Hand-over after the customer visit

The customer runs a small chain of watch boutiques and wants a show piece for collectors: a hand-wound skeleton tourbillon wristwatch with two hands and no dial. People buy it to look into it, so the case must be clear from the front, the back and the sides, and the frame should hide as little as possible. It is a premium product. They will take 100 a year.

What they asked for:

- The tourbillon is the main attraction. It turns once a minute, measures at least 14 mm across, and has the clearest view we can give it. A watchmaker must be able to take it out as one unit.
- One winding lasts at least 48 hours, so the owner winds every second day. Owners will keep turning after it is full, and that must do no harm.
- It keeps time within 30 seconds a day when worn, on the second day as well as the first.
- The crown pulls out to set the hands. It should take 5 to 15 N, so that fingertips manage it and a sleeve doesn't.
- It has to pass under a shirt cuff: at most 16.5 mm thick, 55 mm across with the crown, and 60 mm over the lugs.
- It takes standard 22 mm straps on standard spring bars. We supply a strap with a pin buckle.
- It is worn in rain and while washing hands, and is rated to 3 bar. It sees -10 to 50 °C.
- The front glass must not scratch in daily wear.
- It should survive a fall of 1 m onto a hard floor.

Materials, processes and suppliers are open. The finish will be judged through a loupe, so quality comes before cost, but each watch still has to be buildable by one watchmaker at a bench.

The designer's answer:

**What the brief turns into**

- Running: 48 h means a barrel that turns slowly, and a spring with turns to spare.
- Water: 3 bar on a 36 mm glass is 0.3 × π × 18² = 305 N.
- Fall: 1 m, stopped in about 0.5 mm, is 1000 / 0.5 = 2000 g on average, and about twice that at the peak of a springy stop.
- Overwinding: the springs themselves must limit the torque.

**Keeping the view open**

1. *Clear case.* A sapphire middle needs diamond grinding, which our shop doesn't have. Case, bezel, back and crown are therefore polycarbonate, turned and polished, round two bought sapphire glasses of 36 × 1 mm. At 3 bar a glass bends to about 1.24 × 0.3 × (17.2 / 1)² = 110 MPa, which sapphire bears, at a strength of about 400 MPa. The plastic sides will scratch before the glasses do.

2. *Glass bond.* Between 20 °C and either limit the plastic moves about 63e-6 × 36 × 30 = 0.07 mm more than the glass. An elastic bond 0.15 mm wide all round takes that up.

3. *Frame.* The main plate is 2 mm bronze, cut down to rings and a spine. Centre bridge (1 mm), barrel bridge and train bridge (0.8 mm each) are brass. All four are plated dark. The barrels flank the stem and the tourbillon sits opposite the crown, 10 mm from the hands' axis.

**Two days from springs that hide little**

4. *Two barrels.* One barrel of the same diameter would need a strip 2.8 mm wide in place of 1.4. That makes the watch 14.7 + 1.4 = 16.1 mm thick, 0.4 inside the limit, and puts the whole push on one side of the pinion. Two drums, 14 mm apart, drive one transfer pinion. Each pushes with 4.7 / 6.3 = 0.75 N, and most of it cancels: 2 × 0.75 × 0.40 = 0.6 N is left of 1.5 N.

5. *Running time.* Drums of 42 teeth turn a centre pinion of 7 leaves once an hour, so a drum turns in 6 h. Nine turns give 54 h. Each spring's bridle slips at about 5.5 N mm, above the 4.7 N mm of full wind.

6. *Small train wheels.* Centre to cage is 60 to 1. Two steps would need wheels of about √60 × 9 = 70 teeth, 10.5 mm across at module 0.15, in the open windows. We take four steps, 20/9 × 3 × 3 × 3 = 60, with wheels no more than 4.3 mm across behind the spine. The price is friction in two more meshes.

**A tourbillon with no bridge over it**

7. *Held from below.* A front bridge would fit in the 1.4 mm between the cage's upper setting and the hour hand, but it would cross the view. The cage turns instead on a 2 × 4 × 1.2 mm ball bearing in the plate. Its pinion's tail runs in a jewel 3.25 mm further back and keeps it upright.

8. *Size.* From the centre bridge's edge to the bezel's bore there are 17.0 mm. A 16 mm cage leaves 0.7 mm on one side and 0.3 mm on the other.

9. *Beat.* The escape pinion rolls round a fixed wheel: 84 / 7 × 15 teeth = 180 swings a minute, or 3 Hz. Four weights on the balance trim the rate.

10. *Low mass.* The train has little torque left at the cage, so base, escape bridge, ring and top are aluminium 7075, and hub and pillars titanium. Two nickel silver posts balance the escapement.

**One crown, two jobs**

11. *Winding.* The stem's square turns the sliding pinion, whose saw teeth drive the winding pinion, the crown wheel and both ratchet wheels. The ratio is 36 / 10, so nine turns take 32 turns of the crown. Even at slip the crown needs only 2 × 5.5 / 3.6 = 3 N mm plus friction. A click wheel on the crown wheel's arbor, caught by one click, holds both springs.

12. *Setting.* A 0.6 mm pull swings the setting lever 5.4 degrees, so that the crest on its end passes the nose of the detent spring. The lever pushes the yoke, which slides the pinion into the setting wheel. The cannon pinion slips on the centre arbor at about 0.35 N mm.

**Keeping water and blows out**

13. *Seals.* The crystal gasket is squeezed from 0.5 to 0.38 mm (24 per cent), the back's O-ring from 0.8 to 0.62 (22 per cent) and the crown's from 0.5 to 0.375 (25 per cent). The five case screws run outside the gasket and the back seal, into steel inserts bonded in the bezel.

14. *Blows.* Eight sprung clamp arms hold the movement on a ledge, and the bezel's skirt ends 0.1 mm above the plate to catch it. The balance runs in two shock settings. In hard brass, which yields at about 450 MPa, we estimate that the open frame would bear 1600 g against 2000 g, and the main plate might bend. The plate is therefore age-hardened bronze CuNi15Sn8, which yields at about 750 MPa: 1600 × 750 / 450 = 2670 g. That costs more and wears tools faster, but the steel stem can turn in it and it takes the dark plating. It covers the average blow, not the peak, and the bridges are still brass.

**Making 100 a year**

At this volume moulds and blanking dies don't pay; everything is cut from bar, sheet or strip.

- Plate and bridges: cut from sheet, one thickness each. The plate's bronze is bought already hardened, so that no heat moves its holes afterwards. Pivot holes are drilled in one set-up and the small seats broached. Those in main plate and train bridge share a position zone of 0.02 mm.
- Wheels: rim, bore and teeth mostly cut on the bar, so that they run true. Our finest hob is module 0.3, which sets the barrel gears; finer teeth are milled on a dividing head.
- Winding parts and barrel arbors: steel 420, hardened. Fine pinions and staffs: pivot steel already hard, so that no heat moves them afterwards.
- Springs and click: cut from hard strip.
- Strap: leather, cut, folded round its spring bars, glued and sewn.
- Bought: glasses, seals, jewels, ball bearing, shock settings, mainsprings, hairspring, pins, cheese head screws, spring bars.

**Order of assembly**

1. Press jewels and pillars into plate and bridges. Close each barrel over its spring, then add ratchet wheel and collar.
2. On the plate's front fit bearing and fixed wheel, and try the bare cage with the train bridge on. Take both off again and fit crown wheel, barrels, transfer and centre pinions, then the centre bridge. Press on the centre wheel from behind.
3. Fit click work, cannon pinion and minute wheel, then the finished cage, the hour wheel and the barrel bridge.
4. From behind fit cage nut, setting parts, the rest of the train and the train bridge. Press on the hands.
5. Case the movement, insert crown and stem, and tighten stem screw and clamps.
6. Fit gasket, bezel and back, test for leaks and rate, and add the strap.

**Check against the brief**

- View: met from front and back through sapphire, and from the sides through plastic.
- Tourbillon: met, one turn a minute, 16 mm across the circle of its tips, against 14.
- Removal as one unit: met. With hands, barrel bridge, hour wheel, train bridge, the last two train wheels and the cage nut off, it lifts out whole.
- 48 hours: the gearing gives 54 h; that the balance still swings at the end of it is to be tested.
- Winding past full: the bridles slip; their torque is to be tested.
- 30 seconds a day: to be tested on the first day, and by our estimate missed on the second. We estimate a swing of 230 degrees on edge at full wind but 182 after 24 h. A stronger spring could make the balance knock when full. Before release the mainsprings must therefore be changed to reverse-curved ones of thinner, longer and stronger strip, still 4.7 N mm when full, whose torque falls less as they run down. Their sizes have to be worked out with a spring maker. Strip of 0.08 × 500 mm in place of 0.1 × 400 would lose torque only about (0.08 / 0.1)³ × 400 / 500 = 0.4 times as fast, but its bending stress would be 6 × 4.7 / (1.4 × 0.08²) = 3150 MPa in place of 2010, and more when the bridle slips. If no strip bears that, one 1.4 × 3150 / 2010 = 2.2 mm wide would stay at 2010 MPa, but the watch would grow to 15.5 mm and torque would fall 0.64 times as fast. Strip and bridle need a trial, and the rate over 48 h has to be tested with them. The model doesn't have the new mainsprings yet.
- Crown pull: to be tested; estimate 6 to 8 N.
- Size: met, 14.7 mm thick (limit 16.5), 49.7 across with the crown pulled (55), 53.4 over the lugs (60).
- 22 mm strap: met, with 22 mm between the lugs and standard spring bars. Ours has its pin buckle, but leather suffers when often wet: a water-resistant hide has still to be chosen.
- 3 bar and -10 to 50 °C: to be tested.
- Scratching: met by the sapphire front glass, Mohs 9 against 7 for the quartz in dust; the plastic bezel round it remains softer. Bezel and sides need a hard coat, which the model doesn't have.
- 1 m fall: to be tested. When it lands flat, we estimate that the bronze plate bears 2670 g against 2000 g on average, but about 4000 g at the peak, so it might still bend. Before release plate and brass bridges must be worked out for the peak, and stiffened or more softly sprung.
- Cost: not costed.
- One watchmaker at a bench: to be tested on the first watch.
- Finish through a loupe: not shown. Plate and bridges are drawn without bevelled edges; these and the surface finish must be specified first.

One more weak spot: the cage's tail has only 0.03 mm of play in its jewel, so each cage is tried for freedom between plate and train bridge before its escapement goes in, and a tail that binds is polished thinner.

design.py (build123d, millimetres) builds the pieces and their assembly, and ends with product, the parts list, where each made piece names the folder of its shop programs. Part 1 of 3:

FILE: design.py
"""Hand-wound skeleton watch with two barrels and a flying tourbillon, in a clear case.

In the watch's own frame the hands turn about Z, the crown points along +Y, and the main plate's front is z = 0.
"""
from collections import namedtuple
from math import acos, atan2, cos, degrees, pi, radians, sin, sqrt, tan

from build123d import *


class Gear(namedtuple("Gear", "module teeth shift")):
    """Involute teeth of 20 degrees. The wheels carry the backlash."""
    pitch = property(lambda g: g.module * g.teeth / 2)
    tip = property(lambda g: g.pitch + g.module * (1 + g.shift))
    root = property(lambda g: g.tip - 2.25 * g.module)
    backlash = property(lambda g: 0.03 * (g.teeth > 10))


def polar(radius, angle):
    return Vector(radius, 0).rotate(Axis.Z, angle)


def heading(v):
    return degrees(atan2(v.Y, v.X))


def pair(x, y):
    return [Vector(x, y), Vector(-x, y)]


def apart(a, b):
    return a.pitch + b.pitch + a.module * (a.shift + b.shift)


# Hobbed teeth. The finest hob is module 0.3, twice a watch's
DRUM, TRANSFER, CENTRE_PINION = Gear(0.3, 42, -0.3), Gear(0.3, 9, 0.3), Gear(0.3, 7, 0.3)  # 6 h a turn, 54 h on 9 turns
WINDING, CROWN_WHEEL, RATCHET = Gear(0.3, 10, 0.3), Gear(0.3, 15, 0.3), Gear(0.3, 36, -0.3)  # 32 crown turns wind it
SETTING_WHEEL = Gear(0.3, 12, 0.3)
# Finer teeth are milled on a dividing head
CENTRE_WHEEL, TRAIN_WHEEL, TRAIN_PINION = Gear(0.15, 20, -0.3), Gear(0.15, 27, -0.3), Gear(0.15, 9, 0.3)  # 20/9 x 3 x 3 x 3 = 60
CANNON, MINUTE_WHEEL = Gear(0.15, 10, 0.3), Gear(0.15, 30, -0.3)
MINUTE_PINION, HOUR_WHEEL = Gear(0.12, 10, 0.3), Gear(0.12, 40, -0.3)  # 3 x 4 = 12
FIXED_WHEEL, ESCAPE_PINION, ESCAPE_TEETH = Gear(0.12, 84, -0.3), Gear(0.12, 7, 0.3), 15  # 12 x 15 swings a minute: 3 Hz

# Fits and fasteners. Reamers start at 2, so smaller seats are drilled under size and broached
TIGHT, DRIVEN, FINE, PLAY, SHAKE = 0.01, 0.02, 0.01, 0.03, 0.03  # press fit, the same in a soft hub, close and running fit, end play at each shoulder
GAUGE = 0.004  # a gauged diameter may be this much over or under
PRESS_BAND, BEARING_BAND = [-0.006, 0.004], [-0.005, 0.007]  # the larger seats are IT7: J7 for a press fit, and 4 H7 round the bearing
IN_LINE = 0.02  # position zone of the seats in main plate and train bridge, which carry the same arbors
PIVOT, TAIL_PIVOT, BIG_PIVOT = (bore - PLAY for bore in (0.3, 0.5, 0.75))
STAFF_PIVOT, FINE_PIVOT, JOURNAL = 0.1, 0.19, 0.49  # in the cage; the escape wheel's hub goes over the journal, and drills start at 0.4
JEWEL_D, BIG_JEWEL_D, JEWEL_T, PIVOT_L = 1.0, 1.5, 0.4, 0.35
STAFF_D, STUB_D, PIN_D, PIN_L = 0.5, 0.6, 0.5, 1.2
SHOCK_D, SHOCK_H, SHOCK_HOLE, SHOCK_FLOOR, CHATON_D = 1.8, 0.85, 0.36, 0.25, 1.1  # a standard shock setting
JEWEL_SEAT, BIG_JEWEL_SEAT, SHOCK_SEAT = (d - TIGHT for d in (JEWEL_D, BIG_JEWEL_D, SHOCK_D))  # for standard press-in jewels and shock settings
PIN_SEAT, STAFF_BORE, STUB_SEAT = (d - TIGHT for d in (PIN_D, STAFF_D, STUB_D))
PITCH = {0.6: 0.15, 0.8: 0.2, 1: 0.25, 1.6: 0.35, 2: 0.2}  # of the metric threads
SCREW_D, CLEAR, HEAD_D, HEAD_T, SLOT, CAGE_SCREW_D = 0.8, 0.85, 1.3, 0.3, 0.25, 0.6
CASE_SCREW_D, CASE_CLEAR, CASE_HEAD_D, CASE_HEAD_T = 1, 1.1, 2, 0.7  # DIN 84
SCREW_L, SHORT_SCREW_L, CAGE_SCREW_L, CASE_SCREW_L = 2.3, 1.2, 1.2, 10
SHOULDER_D, SHOULDER_HEAD, SHOULDER_SCREW_L, WIDE_SLOT, RUN_OUT = 1.2, (2.4, 0.7), 1.9, 0.4, 0.9
WHEEL_T, LEVER_T, SPACER_H = 0.3, 0.4, 0.9

# Levels (from, to)
PLATE_Z, RATCHET_Z, DRUM_Z, GUARD_Z = (-2.0, 0), (0.45, 0.85), (0.95, 3.05), (1.7, 3.2)
CENTRE_BRIDGE_Z, BARREL_BRIDGE_Z, TRAIN_BRIDGE_Z = (3.2, 4.2), (5.1, 5.9), (-4.3, -3.5)
DRUM_TEETH_Z, SPRING_Z, CLICK_Z, LEVER_Z = (0.95, 1.55), (1.3, 2.7), (4.3, 4.7), (-2.42, -2.02)
MINUTE_Z, HOUR_Z, HOUR_HAND_Z, MINUTE_HAND_Z = (4.3, 4.6), (4.72, 5.02), (6.25, 6.55), (6.8, 7.1)
TRAIN_Z, TRAIN_SPAN = [(-2.45, -2.15), (-2.9, -2.6), (-3.35, -3.05)], (TRAIN_BRIDGE_Z[1], -1.3)
BEARING_Z, NUT_Z, FIXED_Z, BASE_Z, DART_Z, FORK_Z = (-1.05, 0.15), (-1.75, -1.05), (0, 0.4), (0.85, 1.45), (1.6, 1.75), (1.9, 2.05)
PALLET_Z, ESCAPE_BRIDGE_Z, RING_Z, TOP_Z = (1.85, 2.15), (2.2, 2.6), (2.6, 3.0), (4.0, 4.4)
ROLLER_Z, BALANCE_Z, WEIGHT_Z, COLLET_Z, HAIRSPRING_Z = (2.25, 2.75), (2.75, 3.15), (3.15, 3.5), (3.15, 3.8), (3.65, 3.75)
STEM_Z, SETTING_Z, SETTING_PINION_Z = -1.15, (-2.65, -2.05), (4.25, 5.1)

# Case. Sapphire can't be cut here, so middle, bezel, back and crown are polycarbonate, round two bought sapphire glasses
CASE_R, CASE_Z, CASE_BEVEL, BEZEL_R, CRYSTAL_Z, BACK_R, BACK_Z = 22.5, (-4.6, 3.4), 0.7, 21.8, (7.4, 8.4), 22.2, (-6.3, -5.3)
CRYSTAL_D, BOND, SIGHT_R, BACK_SINK, SWEEP_R = 36, 0.15, 17.2, 0.8, (21.4, 29.9)  # the elastic bond takes up the growth of the plastic
BORE_R, SPIGOT_R, LEDGE_R, LEDGE_Z, BACK_BEVEL = 19.0, 18.95, 18.35, (-2.08, -0.8), 0.3
GASKET_R, GASKET_H, SEAL_CORD, SEAL_R, SEAL_Z, LEAD_IN = 19.33, 1.9, 0.8, 18.38, (-4.3, -3.2), 0.2  # squeezed 24 and 22 per cent
STRAP_W, TAIL_W, BAR_X, BAR_Z, BAR_HOLE = 22, 18, 24.7, -2.4, 1.0  # for standard 22 mm spring bars
LUG = [(13.6, 17.5), (20, 16.2), (26.2, 14.2), (27, STRAP_W / 2)]  # root, flank, outer tip, inner tip
INSERT_D, INSERT_HOLE, INSERT_L, LUG_BUSH_L = 1.65, 1.7, 2, 3.3  # steel, bonded into bezel and lugs
BACK_SCREWS = [polar(20.4, 72 * k) for k in range(5)]
CASING_R, CASING_ANGLES, CLAMP_T, CLAMP_ARC = 17.4, (55, 125, 235, 305), 0.3, (11, 14)
CROWN_D, CROWN_BORE, CROWN_Y, CROWN_FLUTES, FLUTE_R, FLUTE_AT = 8.2, 3.7, (22.7, 26.6), 8, 1.4, 5.1
TUBE_D, TUBE_HOLE, TUBE_Y, CORE_D, CORE_Y, GLAND_D, GLAND_Y, GUIDE_L = 2.0, 2.1, (18, 24.45), 3.6, (22.7, 26.1), 2.75, 23.8, 0.4

# Frame
PLATE_R, REBATE_R, RIM_R, WEB, HOOP_AT, HOOP_R = 18.7, LEDGE_R - 0.05, 17.1, 0.85, Vector(0, 3.3), 14.1
ARCH_AT, ARCH_R, WINDOW_AT, WINDOW_R, EYE_R = Vector(0, 9.4), 8.3, Vector(0, 12.4), 4.4, 4.7
PILLARS, PILLAR_D, NECK_D, PILLAR_SEAT = pair(5.1, 13.9) + pair(2.3, -0.3), 1.5, 1.0, 0.5
TRAIN_PILLARS, TRAIN_SEAT = pair(5.4, -9.2) + [Vector(-3.3, 1.6)], 0.4
BRIDGE_SCREWS, BRIDGE_PINS = pair(7.2, 11.4) + [Vector(-1.3, 11.1), Vector(2.7, 2.6)], pair(5.8, 11.2)

# Barrels, train and hands
CENTRE, BARREL_X = Vector(0, 0), 7
TRANSFER_AT = Vector(0, apart(TRANSFER, CENTRE_PINION))
BARRELS = pair(BARREL_X, TRANSFER_AT.Y + sqrt(apart(DRUM, TRANSFER) ** 2 - BARREL_X ** 2))
CROWN_WHEEL_AT = Vector(0, BARRELS[0].Y + sqrt(apart(RATCHET, CROWN_WHEEL) ** 2 - BARREL_X ** 2))
DRUM_D, DRUM_BORE, LID_D, GUARD_R, SPOKES = 11.6, 10.6, 11.0, (6.1, 6.8), 6
ARBOR_D, ARBOR_CORE, ARBOR_SQUARE = 2.0, 2.6, 1.3
HOOK, HOOK_HEEL, HOOK_Z, HOOK_W = Vector(1.45, 0.15), 30, 2.0, 0.5  # the arbor's hook: its tip, and the angle at which its back meets the core
MAINSPRING_T, GREASE_D, GREASE_AT = 0.1, 1.5, 4.6
CAGE_AT, TRAIN_STEP = Vector(0, -10), apart(TRAIN_WHEEL, TRAIN_PINION)
THIRD_AT = Vector(0, -apart(CENTRE_WHEEL, TRAIN_PINION))
TRAIN_BOW = degrees(acos(((THIRD_AT - CAGE_AT).length / TRAIN_STEP - 1) / 2))
TRAIN = [THIRD_AT, THIRD_AT + polar(TRAIN_STEP, -90 - TRAIN_BOW), CAGE_AT + polar(TRAIN_STEP, 90 + TRAIN_BOW)]
SETTING_AT, MINUTE_AT, ENDSTONE_AT, SETTING_D = Vector(0, 4.8), Vector(-1.8, 2.4), Vector(1.2, 2.6), 0.65
HOUR_SLOTS, HOUR_SLOT_R, HOUR_SLOT_W, HOUR_SLOT_ARC = 4, 1.5, 1, 19
WHEEL_SEAT, WHEEL_BORE, CENTRE_SQUARE, SETTING_SQUARE, SETTING_END = 1.2, 1.17, 0.5, 0.45, TRAIN_BRIDGE_Z[1] + 0.05
FRICTION_D, FRICTION_Z, TAPER_Z, CANNON_PLAY = 0.64, (5.5, 5.7), 6, 0.02
CANNON_BORE, WAIST_D, WAIST_Z, LEAF_W, PIPE_BORE = FRICTION_D - TIGHT, 0.95, (4.9, 6.4), 0.3, 1.05
MINUTE_HAND, HOUR_HAND = (14.2, 3.0, 0.9), (10, 2.4, 1.5)  # length, tail and the standard 0.9 and 1.5 fittings
HAND_HALF, FACET, MINUTE_ANGLE, HOUR_ANGLE = 0.95, 9, 113, 235

# Winding and setting; the stem's pieces are measured along Y
STEM_D, STEM_BORE, STEM_SQUARE, SQUARE_Y, NECK_Y = 1.0, 1.05, 0.7, (6.6, 10.45), (12.87, 13.62)
STEM_THREAD, STEM_POINT = 1.6, 0.3
STEM_SCREW_D, STEM_SCREW_Z, DOG_POINT, BOSS_D = 1, (-3.7, -1.46), 0.64, 1.8
WINDING_Y, SLIDING_Y, SLIDING_D, GROOVE_Y = (11.05, 11.55), (7.4, 10.87), 2.8, (8.4, 9.5)
DOG_D, DOG_BORE, DOG_Y, DOG_H, DOG_FLOOR, DOG_ANGLE, DOG_SWEEP, DOGS = 2.4, 1.6, 10.55, 0.35, 0.6, 60, 3, 4
DOG_AT, DOG_RECESS, CONTRATE_TEETH, CONTRATE_H, CONTRATE_BORE = (DOG_D + DOG_BORE) / 4, 0.5, 8, 0.7, 2.0
THRUST = Vector(0.95, WINDING_Y[1] + 0.05)  # corner of the milled pad behind the winding pinion
PULL, LEVER_SWING = 0.6, 5.4
LEVER_AT, YOKE_AT, DETENT_R, CREST_SLOPE, SLOT_W = Vector(6.3, 13.2), Vector(3, 8.5), 12.8, 35, 1.6
STEM_SCREW_AT, CREST = Vector(0, LEVER_AT.Y), LEVER_AT - Vector(DETENT_R - 0.05, 0)
HORN_ANGLE, HORN_W, NOSE_R, CUTTER_R = 74, 1.0, 0.35, 0.8
NOSE_AT = YOKE_AT + Vector(1.25, -HORN_W / 2 - NOSE_R).rotate(Axis.Z, HORN_ANGLE)
DETENT_AT = LEVER_AT + polar(DETENT_R - 0.4, 180 - LEVER_SWING / 2)
STOP_AT, DETENT_ROOT, DETENT_SCREWS = Vector(-4.9, 10.5), Vector(-6.9, 3.3), [Vector(-4.5, 3.3), Vector(-2.6, 7.9)]
YOKE_SPRING_SCREWS, YOKE_BLADE = [Vector(4.5, 3.3), Vector(3.85, 1.7)], [Vector(2.6, 0.5), Vector(3.42, 7.25)]
BUSH_D, BUSH_BORE, CLICK_SQUARE, CAP_D, CAP_HOLE, CAP_BEVEL = 2.0, 1.2, 0.8, 3.0, 3.3, 0.12
CLICK_AT, CLICK_R, CLICK_TEETH, HOOK_ANGLE = Vector(2.2, 10.5), (1.3, 1.6), 12, -32
CLICK_SPRING_SCREW, CLICK_SPRING_PIN = Vector(-5.2, 6), Vector(-4.2, 7.3)

# Tourbillon; in the cage's frame the escape wheel lies along +Y
CAGE_ANGLE, CAGE_R, RING_R, RAIL = -15, 8.0, (6.15, 6.55), 0.42
BEARING_D, BEARING_LIP, BEARING_BORE = 4, 3.4, 2  # for ball bearing 672
BEARING_SEAT, HUB_JOURNAL = BEARING_D + FINE / 2, BEARING_BORE - 1.5 * FINE  # both rings slide on, so that the bearing keeps its play
HUB_D, HUB_BORE, NUT_D, NUT_SLOT = 2.5, 0.89, 2.8, 0.2
FIXED_SCREWS = pair(3.5, 0)
CAGE_SCREWS, POST_D, POISE_D = [polar(5.5, a) for a in (55, 125, 235, 305)], 1.4, 1.85
POST_SEAT = 0.99
CAGE_PILLARS = [polar(7.35, 90 + 120 * k) for k in range(3)]
BALANCE_R, BALANCE_ARM, AMPLITUDE = (4.15, 4.5), -30, 270
WEIGHTS, WEIGHT_D, WEIGHT_NOTCH = [polar(3.65, 15 + 90 * k) for k in range(4)], 1, 0.6
COLLET_D, STUD_D, STUD_AT, HAIRSPRING_T = 1.1, 0.6, polar(2.73, -30), 0.03

# Lever escapement: 2.2 degrees of lock, 13 of draw, 1.3 of run to the banking, 2 of drop
ESCAPE_AT, ESCAPE_R, ESCAPE_BORE, ESCAPE_ANGLE = Vector(0, apart(FIXED_WHEEL, ESCAPE_PINION)), 2.0, 0.79, -1
FORK_AT, FORK_SWING, FORK_SQUARE, SHANK_W, HORNS = ESCAPE_AT - Vector(0, 2.7), 5.5, 0.41, 0.3, Vector(0.4, -2.24)
PALLETS = [Pos(1.46, 1.26) * Rot(Z=-64), Pos(-1.26, 1.1) * Rot(Z=-142.5)]  # the locking corners of entry and exit, 3.5 teeth apart
PALLET_W, PALLET_L, PALLET_BEVELS, PALLET_SLOT = 0.3, 1, (0.1, 0.13), (0.35, 1.05)
BANKING = [FORK_AT + Vector(s * (SHANK_W + PIN_D) / 2, -1.1).rotate(Axis.Z, FORK_SWING * s) for s in (1, -1)]
IMPULSE_AT, IMPULSE_D, NOTCH_W, NOTCH_Y, ROLLER_D = Vector(0, 0.55), 0.38, 0.4, -2.05, 1.9
SAFETY_R, CRESCENT_AT, CRESCENT_D, DART_L = 0.3, Vector(0, 0.42), 0.5, 2.54

# Strap: first straight, radius and angle of the bend, last straight
Strap = namedtuple("Strap", "lead radius bend tail")
LONG, SHORT, LONG_DROP, SHORT_DROP, BUCKLE_TURN = Strap(26, 150, 21, 31), Strap(26, 85, 21, 18.5), 68, 57, 72
HIDE_T, LINING_T, FOLD_TAB, LUG_TAB, TIP_L, GRAIN_W, GRAIN_DEPTH = 1, 2, 7, 16, 14, 0.45, 0.25
SCALE_PITCH, STITCH, SEAM_IN, GRAIN_FLOOR = 6.5, 2.5, 1.4, LINING_T / 2 + HIDE_T - GRAIN_DEPTH  # the scales lie flat and in even rows
TONGUE_HOLE, TONGUE_HOLES = 2.4, [51.8 + SCALE_PITCH * k for k in range(6)]
KEEPER_W, KEEPER_ROOM, KEEPER_R, KEEPERS = 4, (20, 8), 2, [(5, 1.9), (11, -1.9)]
BUCKLE_T, BUCKLE_SIDE, BUCKLE_BEVEL, TONGUE_W, TONGUE_T, TONGUE_SLOT = 3, 2.2, 0.4, 2, 1.2, (5, 2.4)
LEAN = 8


# Features that many pieces share

def rod(d, z0, z1, at=(CENTRE,), mode=Mode.ADD):
    with Locations([Pos(p) * Pos(Z=(z0 + z1) / 2) for p in at]):
        Cylinder(d / 2, abs(z1 - z0), mode=mode)


def drill(d, z0, z1, at=(CENTRE,)):
    rod(d, z0, z1, at, Mode.SUBTRACT)


def tap(d, z0, z1):
    """A blind thread from z0 up to z1, and the core hole beyond it."""
    drill(d, z0, z1)
    drill(d - PITCH[d], z1, z1 + 2 * PITCH[d])


def head(d, z0, height, slot=SLOT, deep=None):
    rod(d, z0, z0 + height)
    with Locations((0, 0, z0 + height)):
        Box(d, slot, 2 * (deep or 0.6 * height), mode=Mode.SUBTRACT)


def slab(sketch, z0, z1, mode=Mode.ADD):
    extrude(sketch.moved(Pos(Z=z0)), z1 - z0, dir=(0, 0, 1), mode=mode)


def turned(*profile, mode=Mode.ADD):
    """A body of revolution from points (radius, height)."""
    revolve(Face(Wire.make_polygon([(r, 0, z) for r, z in ((0, profile[0][1]), *profile, (0, profile[-1][1]))])), Axis.Z, mode=mode)


def flats(across, z0, z1, count=4):
    with Locations((0, 0, (z0 + z1) / 2)), PolarLocations(across / 2 + 1, count):
        Box(2, 4, z1 - z0, mode=Mode.SUBTRACT)


def square_hole(across):
    Box(across, across, 2 * CASE_R, mode=Mode.SUBTRACT)


def discs(r, at=(CENTRE,), mode=Mode.ADD):
    with Locations(*at):
        Circle(r, mode=mode)


def links(width, *points, mode=Mode.ADD):
    for a, b in zip(map(Vector, points), map(Vector, points[1:])):
        with Locations((a + b) / 2):
            SlotCenterToCenter((b - a).length, width, heading(b - a), mode=mode)


def shape(*corners, mode=Mode.ADD):
    face = Face(Wire.make_polygon(corners))
    add(face if face.normal_at().Z > 0 else -face, mode=mode)


def blend(radius):
    """Rounds the inside corners of a sketch."""
    offset(amount=radius)
    offset(amount=-radius)


def ring(inner, outer, at=CENTRE):
    return Face(Wire.make_circle(outer), [Wire.make_circle(inner)]).moved(Pos(at))


def band(inner, outer, start, end, at=CENTRE):
    arcs = [Edge.make_three_point_arc(*(at + polar(r, a) for a in (start, (start + end) / 2, end))) for r in (outer, inner)]
    return Face(Wire([arcs[0], Edge.make_line(arcs[0] @ 1, arcs[1] @ 1), arcs[1], Edge.make_line(arcs[1] @ 0, arcs[0] @ 0)]))


def teeth(gear):
    """The outline of a gear, with a tooth on +X. Each flank is an arc through three points of the involute."""
    angle, step = radians(20), 360 / gear.teeth
    base = gear.pitch * cos(angle)
    thick = gear.module * (pi / 2 + 2 * gear.shift * tan(angle)) - gear.backlash
    foot = max(base, gear.root)
    flank = [(r, degrees(thick / 2 / gear.pitch + tan(angle) - angle - tan(acos(base / r)) + acos(base / r)))
             for r in (foot, (foot + gear.tip) / 2, gear.tip)]
    up, down = [polar(r, -a) for r, a in flank], [polar(r, a) for r, a in flank[::-1]]
    half = flank[0][1]
    gap = [down[2], *[polar(gear.root, a) for a in (half, step - half) if foot > gear.root + 0.01], polar(foot, step - half)]
    tooth = [Edge.make_three_point_arc(*up), Edge.make_line(up[2], down[0]), Edge.make_three_point_arc(*down),
             *map(Edge.make_line, gap, gap[1:])]
    return Face(Wire([edge.rotate(Axis.Z, step * k) for k in range(gear.teeth) for edge in tooth]))


def spiral(inner, outer, coils, thick):
    """A strip that winds outward, anticlockwise, from +X to +X."""
    step = (outer - thick - inner) / (2 * coils)
    with BuildSketch() as strip:
        with BuildLine():
            for side in (0, thick):
                for k in range(2 * coils):
                    CenterArc((step / 2 * (-1) ** (k + 1), 0), inner + side + step * (k + 0.5), 180 * (k % 2), 180)
            Line((inner, 0), (inner + thick, 0))
            Line((outer - thick, 0), (outer, 0))
        make_face()
    return strip.sketch


def sleeve(d, bore, z0, z1):
    with BuildPart() as piece:
        rod(d, z0, z1)
        drill(bore, z0, z1)
    return piece.part


def wheel(gear, bore, level, square=False):
    with BuildPart() as piece:
        slab(teeth(gear), *level)
        if square:
            square_hole(bore)
        else:
            drill(bore, *level)
    return piece.part


def pivots(d, body, z0, z1):
    """An arbor between two jewels whose faces lie at z0 and z1."""
    rod(d, z0 - PIVOT_L, z1 + PIVOT_L)
    rod(body, z0 + SHAKE, z1 - SHAKE)


def pinion(gear, leaves, seat, between):
    """The leaves run on as stubs through the wheel's seat, and bite into its bore like a knurl."""
    with BuildPart() as piece:
        slab(teeth(gear), min(*leaves, *seat), max(*leaves, *seat))
        slab(ring(WHEEL_SEAT / 2, 2), *seat, Mode.SUBTRACT)
        pivots(PIVOT, 2 * PIVOT, *between)
    return piece.part

# Case

def case_outline():
    with BuildSketch() as plan:
        with BuildLine():
            ThreePointArc(*LUG[2::-1])
            Polyline(LUG[0], (LUG[0][0], STRAP_W / 2), LUG[3], LUG[2])
        make_face()
        mirror(about=Plane.YZ)
        mirror(about=Plane.XZ)
        Circle(CASE_R)
        for start, end, radius in ((12, 18, 4), (18, 22, 1.4), (23, 28, 1)):  # outer root, inner root, tip
            fillet([v for v in plan.vertices() if start < abs(v.X) < end], radius)
    return plan.sketch


def case_section():
    """Half the turned blank, which gives the lugs their sweep."""
    (back, front), (flat, blank) = CASE_Z, SWEEP_R
    with BuildSketch() as section:
        with BuildLine():
            Polyline((flat, front), (GASKET_R, front), (GASKET_R, front - GASKET_H), (BORE_R, front - GASKET_H),
                     (BORE_R, LEDGE_Z[1]), (LEDGE_R, LEDGE_Z[1]), (LEDGE_R, LEDGE_Z[0]), (BORE_R, LEDGE_Z[0]),
                     (BORE_R, back + 1.5 * LEAD_IN), (BORE_R + LEAD_IN, back), (blank, back), (blank, 0))
            TangentArc((flat, front), (blank, 0), tangent=(1, 0))
        make_face()
    return section.sketch

def make_case():
    with BuildPart() as piece:
        revolve(Plane.XZ * case_section(), Axis.Z)
        slab(case_outline(), *CASE_Z, Mode.INTERSECT)
        sweep_faces = [f for f in piece.faces() if f.geom_type in (GeomType.TORUS, GeomType.REVOLUTION)]
        chamfer([e for f in sweep_faces for e in f.edges() if Vector(tuple(e @ 0.5)[:2]).length > CASE_R - 0.1], CASE_BEVEL)
        drill(CASE_CLEAR, *CASE_Z, BACK_SCREWS)
        with Locations(Pos(Z=STEM_Z) * Rot(X=-90)):
            drill(TUBE_HOLE, RIM_R, CASE_R)
        with Locations(Pos(Z=BAR_Z) * Rot(X=-90)):
            drill(INSERT_HOLE, -CASE_R, CASE_R, pair(BAR_X, 0))
    return piece.part


def make_bezel():  # its skirt ends just over the main plate, and catches the movement in a fall
    seat, (inside, top), skirt, rebate = CASE_Z[1], CRYSTAL_Z, PLATE_Z[1] + 0.1, CRYSTAL_D / 2 + BOND
    with BuildPart() as piece:
        with BuildSketch(Plane.XZ):
            with BuildLine():
                Polyline((19.5, top - 0.5), (18.7, top), (rebate, top), (rebate, inside), (SIGHT_R, inside), (SIGHT_R, inside - 1),
                         (REBATE_R, inside - 1), (REBATE_R, skirt), (SPIGOT_R - LEAD_IN, skirt), (SPIGOT_R, skirt + 1.5 * LEAD_IN),
                         (SPIGOT_R, seat), (BEZEL_R, seat), (BEZEL_R, seat + 1.9))
                TangentArc((BEZEL_R, seat + 1.9), (19.5, top - 0.5), tangent=(0, 1))
            make_face()
        revolve(axis=Axis.Z)
        drill(INSERT_HOLE, seat, seat + INSERT_L + 0.1, BACK_SCREWS)
    return piece.part


def make_bezel_insert():
    return sleeve(INSERT_D, CASE_SCREW_D, 0, INSERT_L)


def make_lug_bush():
    return sleeve(INSERT_D, BAR_HOLE, STRAP_W / 2, STRAP_W / 2 + LUG_BUSH_L)


def make_back():
    with BuildPart() as piece:
        rod(2 * BACK_R, BACK_Z[0], CASE_Z[0])
        chamfer(piece.edges().sort_by(Axis.Z)[0], BACK_BEVEL)
        rod(2 * SPIGOT_R, CASE_Z[0], SEAL_Z[1] + 0.45)
        slab(ring(SEAL_R, BORE_R), *SEAL_Z, Mode.SUBTRACT)
        drill(2 * SIGHT_R, BACK_Z[0], 0)
        drill(CRYSTAL_D + 2 * BOND, *BACK_Z)
        drill(CASE_CLEAR, BACK_Z[0], CASE_Z[0], BACK_SCREWS)
        drill(CASE_HEAD_D + 0.1, BACK_Z[0], BACK_Z[0] + BACK_SINK, BACK_SCREWS)
    return piece.part


def make_crown():
    base, top = CROWN_Y
    with BuildPart() as piece:
        with BuildSketch(Plane.XZ):
            shape((0, base), (2.5, base), (CROWN_D / 2, base + 1.3), (CROWN_D / 2, top - 1.2), (2.1, top), (0, top))
        revolve(axis=Axis.Z)
        drill(CROWN_BORE, *CORE_Y)
        with PolarLocations(FLUTE_AT, CROWN_FLUTES):
            drill(2 * FLUTE_R, *CROWN_Y)
    return piece.part


def make_crown_core():
    with BuildPart() as piece:
        rod(CORE_D, *CORE_Y)
        drill(STEM_THREAD, *CORE_Y)
        drill(TUBE_D + 0.1, CORE_Y[0], TUBE_Y[1])
        drill(GLAND_D, CORE_Y[0], GLAND_Y)
    return piece.part


def make_guide_ring():  # traps the crown's seal and takes side loads
    return sleeve(GLAND_D - PLAY, TUBE_D + 0.05, CORE_Y[0], CORE_Y[0] + GUIDE_L)


def make_crown_tube():
    with BuildPart() as piece:
        rod(TUBE_D, *TUBE_Y)
        chamfer(piece.edges().sort_by(Axis.Z)[-1], 0.1)
        drill(STEM_D + 0.2, *TUBE_Y)
    return piece.part


def make_casing_clamp():  # two spring arms, each bent 0.08 by the ledge, which it presses with 4 N
    pad, end = CLAMP_ARC
    with BuildPart() as piece:
        with BuildSketch() as plan:
            add(band(RIM_R + 0.1, BORE_R - 0.15, -end, end, Vector(-CASING_R, 0)))
            add(band(REBATE_R - 0.1, BORE_R, -pad, pad, Vector(-CASING_R, 0)), mode=Mode.SUBTRACT)
            Circle(0.85)
        slab(plan.sketch, PLATE_Z[0] - CLAMP_T, PLATE_Z[0])
        Hole(CLEAR / 2)
    return piece.part


# Frame

def make_main_plate():
    back, front = PLATE_Z
    casing = [polar(CASING_R, a) for a in CASING_ANGLES]
    with BuildPart() as piece:
        with BuildSketch() as plan:
            add(ring(CAGE_R - WEB, CAGE_R, CAGE_AT))
            discs(HOOP_R - WEB / 2, [HOOP_AT], Mode.SUBTRACT)
            discs(ARCH_R - 1, [ARCH_AT])
            discs(EYE_R - 0.5, BARRELS, Mode.SUBTRACT)
            add([ring(ARCH_R - 1.4, ARCH_R, ARCH_AT), ring(HOOP_R - WEB, HOOP_R, HOOP_AT), ring(RIM_R, PLATE_R)])
            add(band(RIM_R - 0.8, PLATE_R, 42, 138))
            discs(WINDOW_R, [WINDOW_AT], Mode.SUBTRACT)
            with Locations((0, 9.5)):
                RectangleRounded(6.2, 6.3, 0.6)  # carries the stem's inner bearing
            links(2.7, CENTRE, *TRAIN)
            links(2.2, PILLARS[2], PILLARS[3])
            links(2.7, *pair(TRAIN_PILLARS[2].X, TRAIN_PILLARS[2].Y))
            links(2.2, TRAIN_PILLARS[0], *[CAGE_AT + p for p in FIXED_SCREWS], TRAIN_PILLARS[1])
            discs(2.9, [CAGE_AT])
            discs(1.3, BARRELS)
            discs(0.95, casing)
            blend(0.2)
            half = [(1.55, 6.3), (1.55, 10.7), (2.05, 10.7), (2.05, THRUST.Y + 0.2), (THRUST.X, THRUST.Y + 0.2), (THRUST.X, THRUST.Y)]
            shape(*half, *[(-x, y) for x, y in half[::-1]], mode=Mode.SUBTRACT)  # holds the two pinions in line while the stem is out
            with Locations((0, PLATE_R)):
                Rectangle(TUBE_HOLE, 2 * (PLATE_R - TUBE_Y[0] + 0.1), mode=Mode.SUBTRACT)  # keys the movement on the crown tube
        slab(plan.sketch, *PLATE_Z)
        slab(ring(REBATE_R, CASE_R), *LEDGE_Z, Mode.SUBTRACT)
        drill(BIG_JEWEL_SEAT, *PLATE_Z, [*BARRELS, TRANSFER_AT, CENTRE])
        drill(JEWEL_SEAT, *PLATE_Z, TRAIN)
        drill(SETTING_D, *PLATE_Z, [SETTING_AT])
        drill(BEARING_LIP, *PLATE_Z, [CAGE_AT])
        drill(BEARING_SEAT, *BEARING_Z, [CAGE_AT])
        drill(PILLAR_D, *PLATE_Z, TRAIN_PILLARS)
        drill(CLEAR, *PLATE_Z, PILLARS)
        drill(PILLAR_D, -PILLAR_SEAT, front, PILLARS)
        drill(HEAD_D + 0.1, back, back + HEAD_T + 0.1, PILLARS)
        drill(SCREW_D, *PLATE_Z, [*[CAGE_AT + p for p in FIXED_SCREWS], LEVER_AT, YOKE_AT, STOP_AT, *DETENT_SCREWS, *YOKE_SPRING_SCREWS, *casing])
        with Locations(Pos(Z=STEM_Z) * Rot(X=-90)):
            drill(STEM_BORE, WINDING_Y[1], PLATE_R)
    return piece.part


def make_centre_bridge():
    with BuildPart() as piece:
        with BuildSketch() as plan:
            discs(ARCH_R - 0.3, [ARCH_AT])
            discs(EYE_R - 0.3, BARRELS, Mode.SUBTRACT)
            discs(WINDOW_R, [WINDOW_AT], Mode.SUBTRACT)
            add([band(EYE_R - 0.3, EYE_R + 0.8, a, a + 80, at) for a, at in zip((100, 0), BARRELS)])
            discs(2.4, [CROWN_WHEEL_AT])
            discs(0.9, [*BRIDGE_SCREWS, CLICK_AT])
            links(2.6, CENTRE, TRANSFER_AT)
            links(1.7, PILLARS[2], PILLARS[3])
            shape((-5.9, 5.1), (-2, 4.4), (-2, 9.6), (-5.9, 6.9))  # ledge for the click spring
            blend(0.2)
        slab(plan.sketch, *CENTRE_BRIDGE_Z)
        for d, at in ((BIG_JEWEL_SEAT, [TRANSFER_AT, CENTRE]), (JEWEL_SEAT, [MINUTE_AT, CLICK_AT]), (SETTING_D, [SETTING_AT]),
                      (BUSH_D, [CROWN_WHEEL_AT]), (NECK_D, PILLARS), (SCREW_D, [*BRIDGE_SCREWS, CLICK_SPRING_SCREW]),
                      (PIN_SEAT, [*BRIDGE_PINS, CLICK_SPRING_PIN])):
            drill(d, *CENTRE_BRIDGE_Z, at)
    return piece.part


def make_barrel_bridge():
    top = BARREL_BRIDGE_Z[1]
    with BuildPart() as piece:
        with BuildSketch() as plan:
            add([ring(EYE_R, EYE_R + 0.9, at) for at in BARRELS])
            add(ring(ARCH_R - 0.95, ARCH_R + 1, ARCH_AT + Vector(0, 0.2)))
            discs(ARCH_R, [ARCH_AT], Mode.INTERSECT)
            discs(2.6, [CROWN_WHEEL_AT])
            links(1.8, MINUTE_AT, BRIDGE_SCREWS[3])
            discs(1.15, BARRELS)
            discs(1, BRIDGE_SCREWS)
            discs(0.8, [CLICK_AT, *BRIDGE_PINS])
            blend(0.25)
            discs(2, mode=Mode.SUBTRACT)
            discs(CAP_HOLE / 2, [CROWN_WHEEL_AT], Mode.SUBTRACT)
        slab(plan.sketch, *BARREL_BRIDGE_Z)
        for d, at in ((BIG_JEWEL_SEAT, BARRELS), (JEWEL_SEAT, [MINUTE_AT, CLICK_AT, ENDSTONE_AT]), (CLEAR, BRIDGE_SCREWS),
                      (PIN_D + 0.05, BRIDGE_PINS)):
            drill(d, *BARREL_BRIDGE_Z, at)
        drill(HEAD_D + 0.1, top - HEAD_T, top, BRIDGE_SCREWS)
    return piece.part


def make_train_bridge():
    with BuildPart() as piece:
        with BuildSketch() as plan:
            links(1.7, TRAIN_PILLARS[2], CENTRE, *TRAIN, CAGE_AT)
            links(1.7, CENTRE, SETTING_AT)  # keeps the setting wheel on its square
            links(1.2, TRAIN_PILLARS[0], CAGE_AT, TRAIN_PILLARS[1])
            discs(1.1, TRAIN_PILLARS)
        slab(plan.sketch, *TRAIN_BRIDGE_Z)
        drill(JEWEL_SEAT, *TRAIN_BRIDGE_Z, [*TRAIN, CAGE_AT])
        drill(CLEAR, *TRAIN_BRIDGE_Z, TRAIN_PILLARS)
        drill(PILLAR_D, TRAIN_BRIDGE_Z[1] - TRAIN_SEAT, TRAIN_BRIDGE_Z[1], TRAIN_PILLARS)
    return piece.part


def make_barrel_guard():
    ears = [PILLARS[2] - BARRELS[0], PILLARS[0] - BARRELS[0]]
    with BuildPart() as piece:
        with BuildSketch() as plan:
            for ear in ears:
                links(1.7, ear, polar(GUARD_R[0], heading(ear)))
            discs(GUARD_R[0], mode=Mode.SUBTRACT)
            add(band(*GUARD_R, *map(heading, ears)))
        slab(plan.sketch, *GUARD_Z)
        drill(NECK_D + 0.1, *GUARD_Z, ears)
    return piece.part


def make_pillar():
    with BuildPart() as piece:
        rod(PILLAR_D - PLAY, -PILLAR_SEAT, GUARD_Z[0])
        rod(NECK_D + TIGHT, GUARD_Z[0], CENTRE_BRIDGE_Z[1])  # knurled where it is driven in
        tap(SCREW_D, -PILLAR_SEAT, 1.1)
    return piece.part


def make_train_pillar():
    foot, end = TRAIN_BRIDGE_Z[1] - TRAIN_SEAT, PLATE_Z[1] - 0.05
    with BuildPart() as piece:
        rod(PILLAR_D - PLAY, foot, PLATE_Z[0])
        rod(PILLAR_D + 0.5, PLATE_Z[0] - 0.6, PLATE_Z[0])
        rod(PILLAR_D + TIGHT, PLATE_Z[0], end)  # knurled where it is driven in
        tap(SCREW_D, foot, foot + SCREW_L)
    return piece.part


def make_spacer():
    return sleeve(1.4, CLEAR, 0, SPACER_H)


# Barrels and winding

def make_barrel_drum():
    floor, lid = DRUM_Z[0] + WHEEL_T, DRUM_Z[1] - WHEEL_T
    with BuildPart() as piece:
        slab(teeth(DRUM), *DRUM_TEETH_Z)
        rod(DRUM_D, *DRUM_Z)
        drill(DRUM_BORE, floor, lid)
        with PolarLocations(GREASE_AT, SPOKES):
            drill(GREASE_D, floor, lid)  # notches for the bridle and its braking grease
        drill(LID_D, lid, DRUM_Z[1])
        drill(ARBOR_D, *DRUM_Z)
        slab(windows(0.8, 0.8), DRUM_Z[0], floor, Mode.SUBTRACT)
    return piece.part


def windows(hub, corner):
    """The openings between a barrel's swept spokes."""
    rim, spoke, curve, centre = 4.65, 0.45, 12, Vector(0.7, -11.4)
    with BuildSketch() as one:
        add(band(hub, rim, -30, 110))
        discs(curve + spoke / 2, [centre], Mode.SUBTRACT)
        discs(curve - spoke / 2, [centre.rotate(Axis.Z, 360 / SPOKES)], Mode.INTERSECT)
        fillet(one.vertices(), corner)
    return Sketch([one.face().rotate(Axis.Z, 360 / SPOKES * k) for k in range(SPOKES)])


def make_barrel_lid():
    level = (DRUM_Z[1] - WHEEL_T, DRUM_Z[1])
    with BuildPart() as piece:
        rod(LID_D + 0.04, *level)
        slab(windows(1.5, 0.4), *level, Mode.SUBTRACT)
        drill(ARBOR_D, *level)
    return piece.part


def make_barrel_arbor():
    with BuildPart() as piece:
        pivots(BIG_PIVOT, WHEEL_SEAT, PLATE_Z[1], BARREL_BRIDGE_Z[1] - JEWEL_T)
        rod(ARBOR_D - PLAY, RATCHET_Z[0], DRUM_Z[1] + 0.05)
        rod(ARBOR_CORE, DRUM_Z[0] + WHEEL_T + SHAKE, DRUM_Z[1] - WHEEL_T - SHAKE)
        flats(ARBOR_SQUARE - PLAY, *RATCHET_Z)
        with BuildSketch(Plane.XY.offset(HOOK_Z)):  # the hook's face is undercut, so the spring's pull draws the eye down on the core
            shape((0, HOOK.Y), HOOK, polar(ARBOR_CORE / 2, HOOK_HEEL))
        extrude(amount=HOOK_W / 2, both=True)
    return piece.part


def make_ratchet_wheel():
    with BuildPart() as piece:
        slab(teeth(RATCHET), *RATCHET_Z)
        with PolarLocations(2.95, 5):
            drill(2.8, *RATCHET_Z)
        square_hole(ARBOR_SQUARE)
    return piece.part


def make_ratchet_collar():  # holds the ratchet wheel on its square
    return sleeve(2.4, WHEEL_SEAT - DRIVEN, PLATE_Z[1] + 0.05, RATCHET_Z[0])


def make_crown_wheel():
    with BuildPart() as piece:
        slab(teeth(CROWN_WHEEL), *RATCHET_Z)
        rod(BUSH_BORE - PLAY, RATCHET_Z[1], CLICK_Z[1])
        flats(CLICK_SQUARE - PLAY, *CLICK_Z)
        rod(STUB_D, CLICK_Z[1], CLICK_Z[1] + 0.6)
    return piece.part


def make_crown_wheel_bush():
    return sleeve(BUSH_D + TIGHT, BUSH_BORE, RATCHET_Z[1] + SHAKE, CLICK_Z[0] - SHAKE)


def make_crown_wheel_cap():
    with BuildPart() as piece:
        rod(CAP_D, CLICK_Z[1] + 0.4, BARREL_BRIDGE_Z[1])
        chamfer(piece.edges().sort_by(Axis.Z)[-1], CAP_BEVEL)
        rod(2, CLICK_Z[1], CLICK_Z[1] + 0.4)
        drill(STUB_SEAT, CLICK_Z[1], CLICK_Z[1] + 0.7)
    return piece.part


def make_click_wheel():
    with BuildPart() as piece:
        with BuildSketch() as plan:
            shape(*[polar(r, 360 / CLICK_TEETH * k + a) for k in range(CLICK_TEETH)
                    for r, a in ((CLICK_R[0], -8), (CLICK_R[0], 0), (CLICK_R[1], 0), (CLICK_R[1], 4))])
            Rectangle(CLICK_SQUARE, CLICK_SQUARE, mode=Mode.SUBTRACT)
        slab(plan.sketch, *CLICK_Z)
    return piece.part


def make_click():  # a hook that the load draws into the teeth; its tail lifts it, to let the mainsprings down
    hub = CROWN_WHEEL_AT - CLICK_AT
    with BuildPart() as piece:
        with BuildSketch() as plan:
            add(band(1.75, 2.25, HOOK_ANGLE - 25, 15, hub))
            shape(*[hub + polar(r, HOOK_ANGLE + a) for r, a in ((CLICK_R[0] + 0.02, -1), (2, -1), (2, -24), (CLICK_R[0] + 0.02, -7))])
            links(0.5, polar(1.3, 20), CENTRE, hub + polar(2, 15))
            Circle(0.65)
        slab(plan.sketch, *CLICK_Z)
        drill(STUB_SEAT, *CLICK_Z)
    return piece.part


def make_click_arbor():  # carries no torque; the click is captive between its collar and the centre bridge
    with BuildPart() as piece:
        pivots(PIVOT, STUB_D, CENTRE_BRIDGE_Z[1], BARREL_BRIDGE_Z[0])
        rod(0.9, CLICK_Z[1], BARREL_BRIDGE_Z[0] - SHAKE)
    return piece.part

def make_click_spring():  # a tapered hairpin with a round root, drawn 0.3 into the click, which it presses home with 0.35 N
    level = (CENTRE_BRIDGE_Z[1], CENTRE_BRIDGE_Z[1] + LEVER_T)
    with BuildPart() as piece:
        with BuildSketch() as plan:
            shape((-6.1, 5.2), (-2.82, 5.1), (-2.92, 9.6), (-1.8, 9.6), (-1.8, 10.1), (-3.1, 10.1), (-3.1, 5.7), (-3.5, 5.7), (-3.5, 9.3), (-6.3, 7))
            discs(0.2, [(-3.3, 5.7)], Mode.SUBTRACT)
            add(band(2.1, 2.28, 150, 335, CROWN_WHEEL_AT + polar(0.15, 135)))
        slab(plan.sketch, *level)
        drill(CLEAR, *level, [CLICK_SPRING_SCREW])
        drill(PIN_D + 0.05, *level, [CLICK_SPRING_PIN])
    return piece.part


# Keyless work

def make_stem():
    with BuildPart() as piece:
        rod(STEM_D, SQUARE_Y[0], CORE_Y[1])
        rod(STEM_THREAD, TUBE_Y[1] + 0.05, CORE_Y[1])
        slab(ring(0.28, STEM_D), *NECK_Y, Mode.SUBTRACT)
        chamfer(piece.edges().sort_by(Axis.Z)[0], STEM_POINT)
        flats(STEM_SQUARE, *SQUARE_Y)
    return piece.part

def dog_gaps(end):
    """Saw teeth in the end face of a pinion: they drive clockwise and slip the other way."""
    with Locations(end), PolarLocations(DOG_AT, DOGS), Locations(Pos(Z=DOG_SWEEP - DOG_H) * Rot(X=90)):
        drill(2 * DOG_SWEEP, 0, DOG_FLOOR)
        with Locations((0, 0, DOG_FLOOR + 0.5)):
            Cone(DOG_SWEEP, DOG_SWEEP - 1 / tan(radians(DOG_ANGLE)), 1, mode=Mode.SUBTRACT)


def make_winding_pinion():
    with BuildPart() as piece:
        slab(teeth(WINDING), *WINDING_Y)
        rod(DOG_D, DOG_Y, WINDING_Y[0])
        drill(STEM_BORE, DOG_Y, WINDING_Y[1])
        drill(DOG_BORE, DOG_Y, DOG_Y + DOG_RECESS)
        dog_gaps(Pos(Z=DOG_Y) * Rot(X=180))
    return piece.part


def make_sliding_pinion():
    inner, outer = SLIDING_Y
    half = CONTRATE_H * tan(radians(30))
    with BuildPart() as piece:
        rod(DOG_D, *SLIDING_Y)
        rod(SLIDING_D, inner, GROOVE_Y[1] + 0.5)
        slab(ring(0.8, SLIDING_D), *GROOVE_Y, Mode.SUBTRACT)
        square_hole(STEM_SQUARE + PLAY)
        drill(DOG_BORE, outer - DOG_RECESS, outer)
        drill(CONTRATE_BORE, inner, inner + CONTRATE_H)
        dog_gaps(Pos(Z=outer))
        with BuildSketch(*[Plane.XZ.rotated((0, 0, 360 / CONTRATE_TEETH * k)) for k in range(CONTRATE_TEETH // 2)]):
            shape((-half, inner), (half, inner), (0, inner + CONTRATE_H))
        extrude(amount=SLIDING_D, both=True, mode=Mode.SUBTRACT)
    return piece.part


def lever_outline():
    """The setting lever about its stem screw. A screw in the slot holds it down and ends its swing."""
    slot, flank = (STOP_AT, LEVER_AT + (STOP_AT - LEVER_AT).rotate(Axis.Z, LEVER_SWING - 1)), tan(radians(CREST_SLOPE))
    with BuildSketch() as plan:
        shape(*[LEVER_AT + p for p in ((0, -0.9), (-14, -0.9), (-14, 1.9), (-1.6, 1.9), (0, 0.9))])
        links(2.9, LEVER_AT - (DETENT_R - 1, 0), *slot)
        discs(DETENT_R, [LEVER_AT], Mode.INTERSECT)
        shape(*[CREST + (flank * deep, y) for deep, y in ((-1, -3), (1, -1), (0, 0), (1, 1), (1, 3), (-1, 3))], mode=Mode.SUBTRACT)  # one flank for winding, one for setting
        links(2 * NOSE_R, LEVER_AT, NOSE_AT)
        discs(1.2, [LEVER_AT])
        blend(CUTTER_R)
        links(SLOT_W, *slot, mode=Mode.SUBTRACT)
    return plan.sketch.moved(Pos(-STEM_SCREW_AT))


def make_setting_lever():
    with BuildPart() as piece:
        slab(lever_outline(), *LEVER_Z)
        rod(BOSS_D, STEM_SCREW_Z[0], LEVER_Z[0])
        drill(STEM_SCREW_D, STEM_SCREW_Z[0], LEVER_Z[1])
        drill(STEM_SCREW_D + 0.1, STEM_SCREW_Z[0], STEM_SCREW_Z[0] + RUN_OUT)
        drill(SHOULDER_D + 0.05, *LEVER_Z, [LEVER_AT - STEM_SCREW_AT])
    return piece.part


def make_stem_screw():  # its point lies in the stem's groove; one turn back lets the stem out
    with BuildPart() as piece:
        head(BOSS_D, 0, 0.5, WIDE_SLOT)
        rod(STEM_SCREW_D, STEM_SCREW_Z[0] - LEVER_Z[1], 0)
        rod(DOG_POINT, STEM_SCREW_Z[0] - STEM_SCREW_Z[1], 0)
    return piece.part


def make_shoulder_screw():
    (d, height), shoulder = SHOULDER_HEAD, LEVER_T + 0.05
    with BuildPart() as piece:
        head(d, shoulder, height, WIDE_SLOT)
        rod(SHOULDER_D, 0, shoulder)
        rod(SCREW_D, -SHOULDER_SCREW_L, 0)
        slab(ring(0.27, SCREW_D), -RUN_OUT, 0, Mode.SUBTRACT)  # the thread's relief
    return piece.part


def make_yoke():
    pad = Vector(0, GROOVE_Y[1] - 0.48) - YOKE_AT
    with BuildPart() as piece:
        with BuildSketch() as plan:
            links(0.6, CENTRE, pad)
            links(HORN_W, polar(1.8, HORN_ANGLE), CENTRE, (0.1, -1.3))
            discs(0.47, [pad])
            Circle(0.95)
            blend(CUTTER_R)
        slab(plan.sketch, *LEVER_Z)
        drill(SHOULDER_D + 0.05, *LEVER_Z)
    return piece.part


def make_yoke_spring():  # the blade is drawn 0.3 into the yoke's tail, and presses with 0.3 to 0.8 N
    level, root = (PLATE_Z[0] - LEVER_T, PLATE_Z[0]), YOKE_BLADE[0] - (0, 0.3)
    with BuildPart() as piece:
        with BuildSketch() as plan:
            links(1.4, *YOKE_SPRING_SCREWS)
            links(0.8, YOKE_SPRING_SCREWS[1], root + (1.2, 0), root)
            links(0.25, *YOKE_BLADE)
        slab(plan.sketch, *level)
        drill(CLEAR, *level, YOKE_SPRING_SCREWS)
    return piece.part


def make_detent_spring():  # the nose is drawn 0.3 into the crest's flank; the crown pulls with about 8 N
    level = (PLATE_Z[0] - LEVER_T, PLATE_Z[0])
    with BuildPart() as piece:
        with BuildSketch() as plan:
            links(1.5, DETENT_ROOT, *DETENT_SCREWS)
            shape(DETENT_ROOT - (0.4, 0), DETENT_ROOT + (0.4, 0), DETENT_AT - (0.45, 0), DETENT_AT - (0.8, 0))
            links(0.6, DETENT_AT, DETENT_AT - (0.6, 0))
        slab(plan.sketch, *level)
        drill(CLEAR, *level, DETENT_SCREWS)
    return piece.part


def make_setting_wheel():  # slides off its square, so that the centre bridge can be lifted
    with BuildPart() as piece:
        slab(teeth(SETTING_WHEEL), *SETTING_Z)
        rod(1.6, SETTING_END, SETTING_Z[0])
        square_hole(SETTING_SQUARE + PLAY)
    return piece.part


def make_setting_pinion():
    return wheel(CANNON, SETTING_D - PLAY - TIGHT, SETTING_PINION_Z)


def make_setting_arbor():  # captive in the centre bridge, between its collar and its pinion
    collar = CENTRE_BRIDGE_Z[0] - SHAKE
    with BuildPart() as piece:
        rod(SETTING_D - PLAY, SETTING_END + 0.05, SETTING_PINION_Z[1])
        rod(1, collar - 0.4, collar)
        flats(SETTING_SQUARE, SETTING_END, SETTING_Z[1])
    return piece.part


# Going train

def make_transfer_pinion():
    with BuildPart() as piece:
        pivots(BIG_PIVOT, 1.2, PLATE_Z[1], CENTRE_BRIDGE_Z[0])
        slab(teeth(TRANSFER), DRUM_TEETH_Z[0] - 0.1, DRUM_TEETH_Z[1] + 0.1)
    return piece.part


def friction_cone():
    """The centre arbor's end: a smooth taper leads the cannon pinion onto its seat."""
    seat, tip = FRICTION_D / 2, (CANNON_BORE - CANNON_PLAY) / 2
    return [(seat, MINUTE_Z[0] - 0.05), (seat, FRICTION_Z[1]), (tip, TAPER_Z), (tip, MINUTE_HAND_Z[1] - 0.1)]


def make_centre_pinion():
    with BuildPart() as piece:
        rod(1.2, PLATE_Z[0] + JEWEL_T + SHAKE, CENTRE_BRIDGE_Z[0] - SHAKE)
        rod(BIG_PIVOT, TRAIN_Z[0][0], MINUTE_Z[0] - 0.05)
        flats(CENTRE_SQUARE + TIGHT, *TRAIN_Z[0])
        turned(*friction_cone())
        slab(teeth(CENTRE_PINION), DRUM_TEETH_Z[0] - 0.1, DRUM_TEETH_Z[1] + 0.1)
    return piece.part


def make_centre_wheel():
    return wheel(CENTRE_WHEEL, CENTRE_SQUARE, TRAIN_Z[0], square=True)


def make_train_wheel():
    return wheel(TRAIN_WHEEL, WHEEL_BORE, (0, WHEEL_T))


def make_third_pinion():
    return pinion(TRAIN_PINION, (TRAIN_Z[1][1], TRAIN_Z[0][1] + 0.05), TRAIN_Z[1], TRAIN_SPAN)


def make_fourth_pinion():
    return pinion(TRAIN_PINION, (TRAIN_Z[2][1], TRAIN_Z[1][1] + 0.05), TRAIN_Z[2], TRAIN_SPAN)


def make_fifth_pinion():
    return pinion(TRAIN_PINION, (TRAIN_Z[2][0] - 0.05, TRAIN_Z[0][0]), TRAIN_Z[0], TRAIN_SPAN)


# Motion work and hands

def make_cannon_pinion():  # two spring leaves pinch the centre arbor with 3.5 N each: it slips at 0.35 N mm
    foot = MINUTE_Z[0] - 0.05
    with BuildPart() as piece:
        slab(teeth(CANNON), foot, HOUR_Z[0] - SHAKE)
        rod(PIPE_BORE - PLAY, foot, MINUTE_HAND_Z[0])
        rod(MINUTE_HAND[2], *MINUTE_HAND_Z)
        slab(ring(WAIST_D / 2, 1), *WAIST_Z, Mode.SUBTRACT)
        flats(LEAF_W, *WAIST_Z, 2)
        drill(CANNON_BORE, foot, MINUTE_HAND_Z[1])
        drill(FRICTION_D + CANNON_PLAY, foot, FRICTION_Z[0])
    return piece.part


def make_minute_wheel():
    return wheel(MINUTE_WHEEL, WHEEL_BORE, MINUTE_Z)


def make_minute_pinion():
    return pinion(MINUTE_PINION, (MINUTE_Z[1], HOUR_Z[1]), MINUTE_Z, (CENTRE_BRIDGE_Z[1], BARREL_BRIDGE_Z[0]))


def make_hour_wheel():
    with BuildPart() as piece:
        with BuildSketch() as plan:
            add(teeth(HOUR_WHEEL))
            with PolarLocations(0, HOUR_SLOTS):
                SlotArc(Edge.make_three_point_arc(*(polar(HOUR_SLOT_R, k * HOUR_SLOT_ARC) for k in (-1, 0, 1))), HOUR_SLOT_W, mode=Mode.SUBTRACT)
        slab(plan.sketch, *HOUR_Z)
        rod(1.9, HOUR_Z[1], HOUR_HAND_Z[0])
        rod(HOUR_HAND[2], *HOUR_HAND_Z)
        drill(PIPE_BORE, HOUR_Z[0], HOUR_HAND_Z[1])
    return piece.part


def hand(length, tail, bore):
    with BuildPart() as piece:
        with BuildSketch():
            shape((length, 0.12), (0.4, HAND_HALF), (-tail, 0.1), (-tail, -0.1), (0.4, -HAND_HALF), (length, -0.12))
            Circle(bore / 2 + 0.3)
        extrude(amount=WHEEL_T)
        with Locations([Pos(Z=WHEEL_T) * Rot(X=a) for a in (FACET, -FACET)]):
            Box(40, 4, 1, align=(Align.CENTER, Align.CENTER, Align.MIN), mode=Mode.SUBTRACT)
        Hole((bore - DRIVEN) / 2)
    return piece.part


def make_minute_hand():
    return hand(*MINUTE_HAND)


def make_hour_hand():
    return hand(*HOUR_HAND)


# Tourbillon

def make_fixed_wheel():  # centres on the bearing, and its lip keeps that in the plate
    with BuildPart() as piece:
        with BuildSketch() as plan:
            add(teeth(FIXED_WHEEL))
            for middle in (90, 270):
                SlotArc(Edge.make_three_point_arc(*(polar(3.55, middle + a) for a in (-62, 0, 62))), 1.7, mode=Mode.SUBTRACT)
        slab(plan.sketch, *FIXED_Z)
        drill(BEARING_LIP, *FIXED_Z)
        drill(BEARING_SEAT, FIXED_Z[0], BEARING_Z[1] + FINE)
        drill(CLEAR, *FIXED_Z, FIXED_SCREWS)
    return piece.part


def make_cage_hub():  # threaded behind the bearing: with its nut off, the cage lifts out whole
    with BuildPart() as piece:
        rod(HUB_JOURNAL, NUT_Z[0], BEARING_Z[1])
        rod(NUT_D, BEARING_Z[1], BASE_Z[0])
        rod(HUB_D + TIGHT, *BASE_Z)
        drill(HUB_BORE, NUT_Z[0], BASE_Z[1])
        drill(SHOCK_SEAT, BASE_Z[1] - SHOCK_H, BASE_Z[1])
    return piece.part


def make_cage_nut():
    with BuildPart() as piece:
        head(NUT_D, 0, NUT_Z[1] - NUT_Z[0], WIDE_SLOT, NUT_SLOT)
        Hole(BEARING_BORE / 2)
    return piece.part
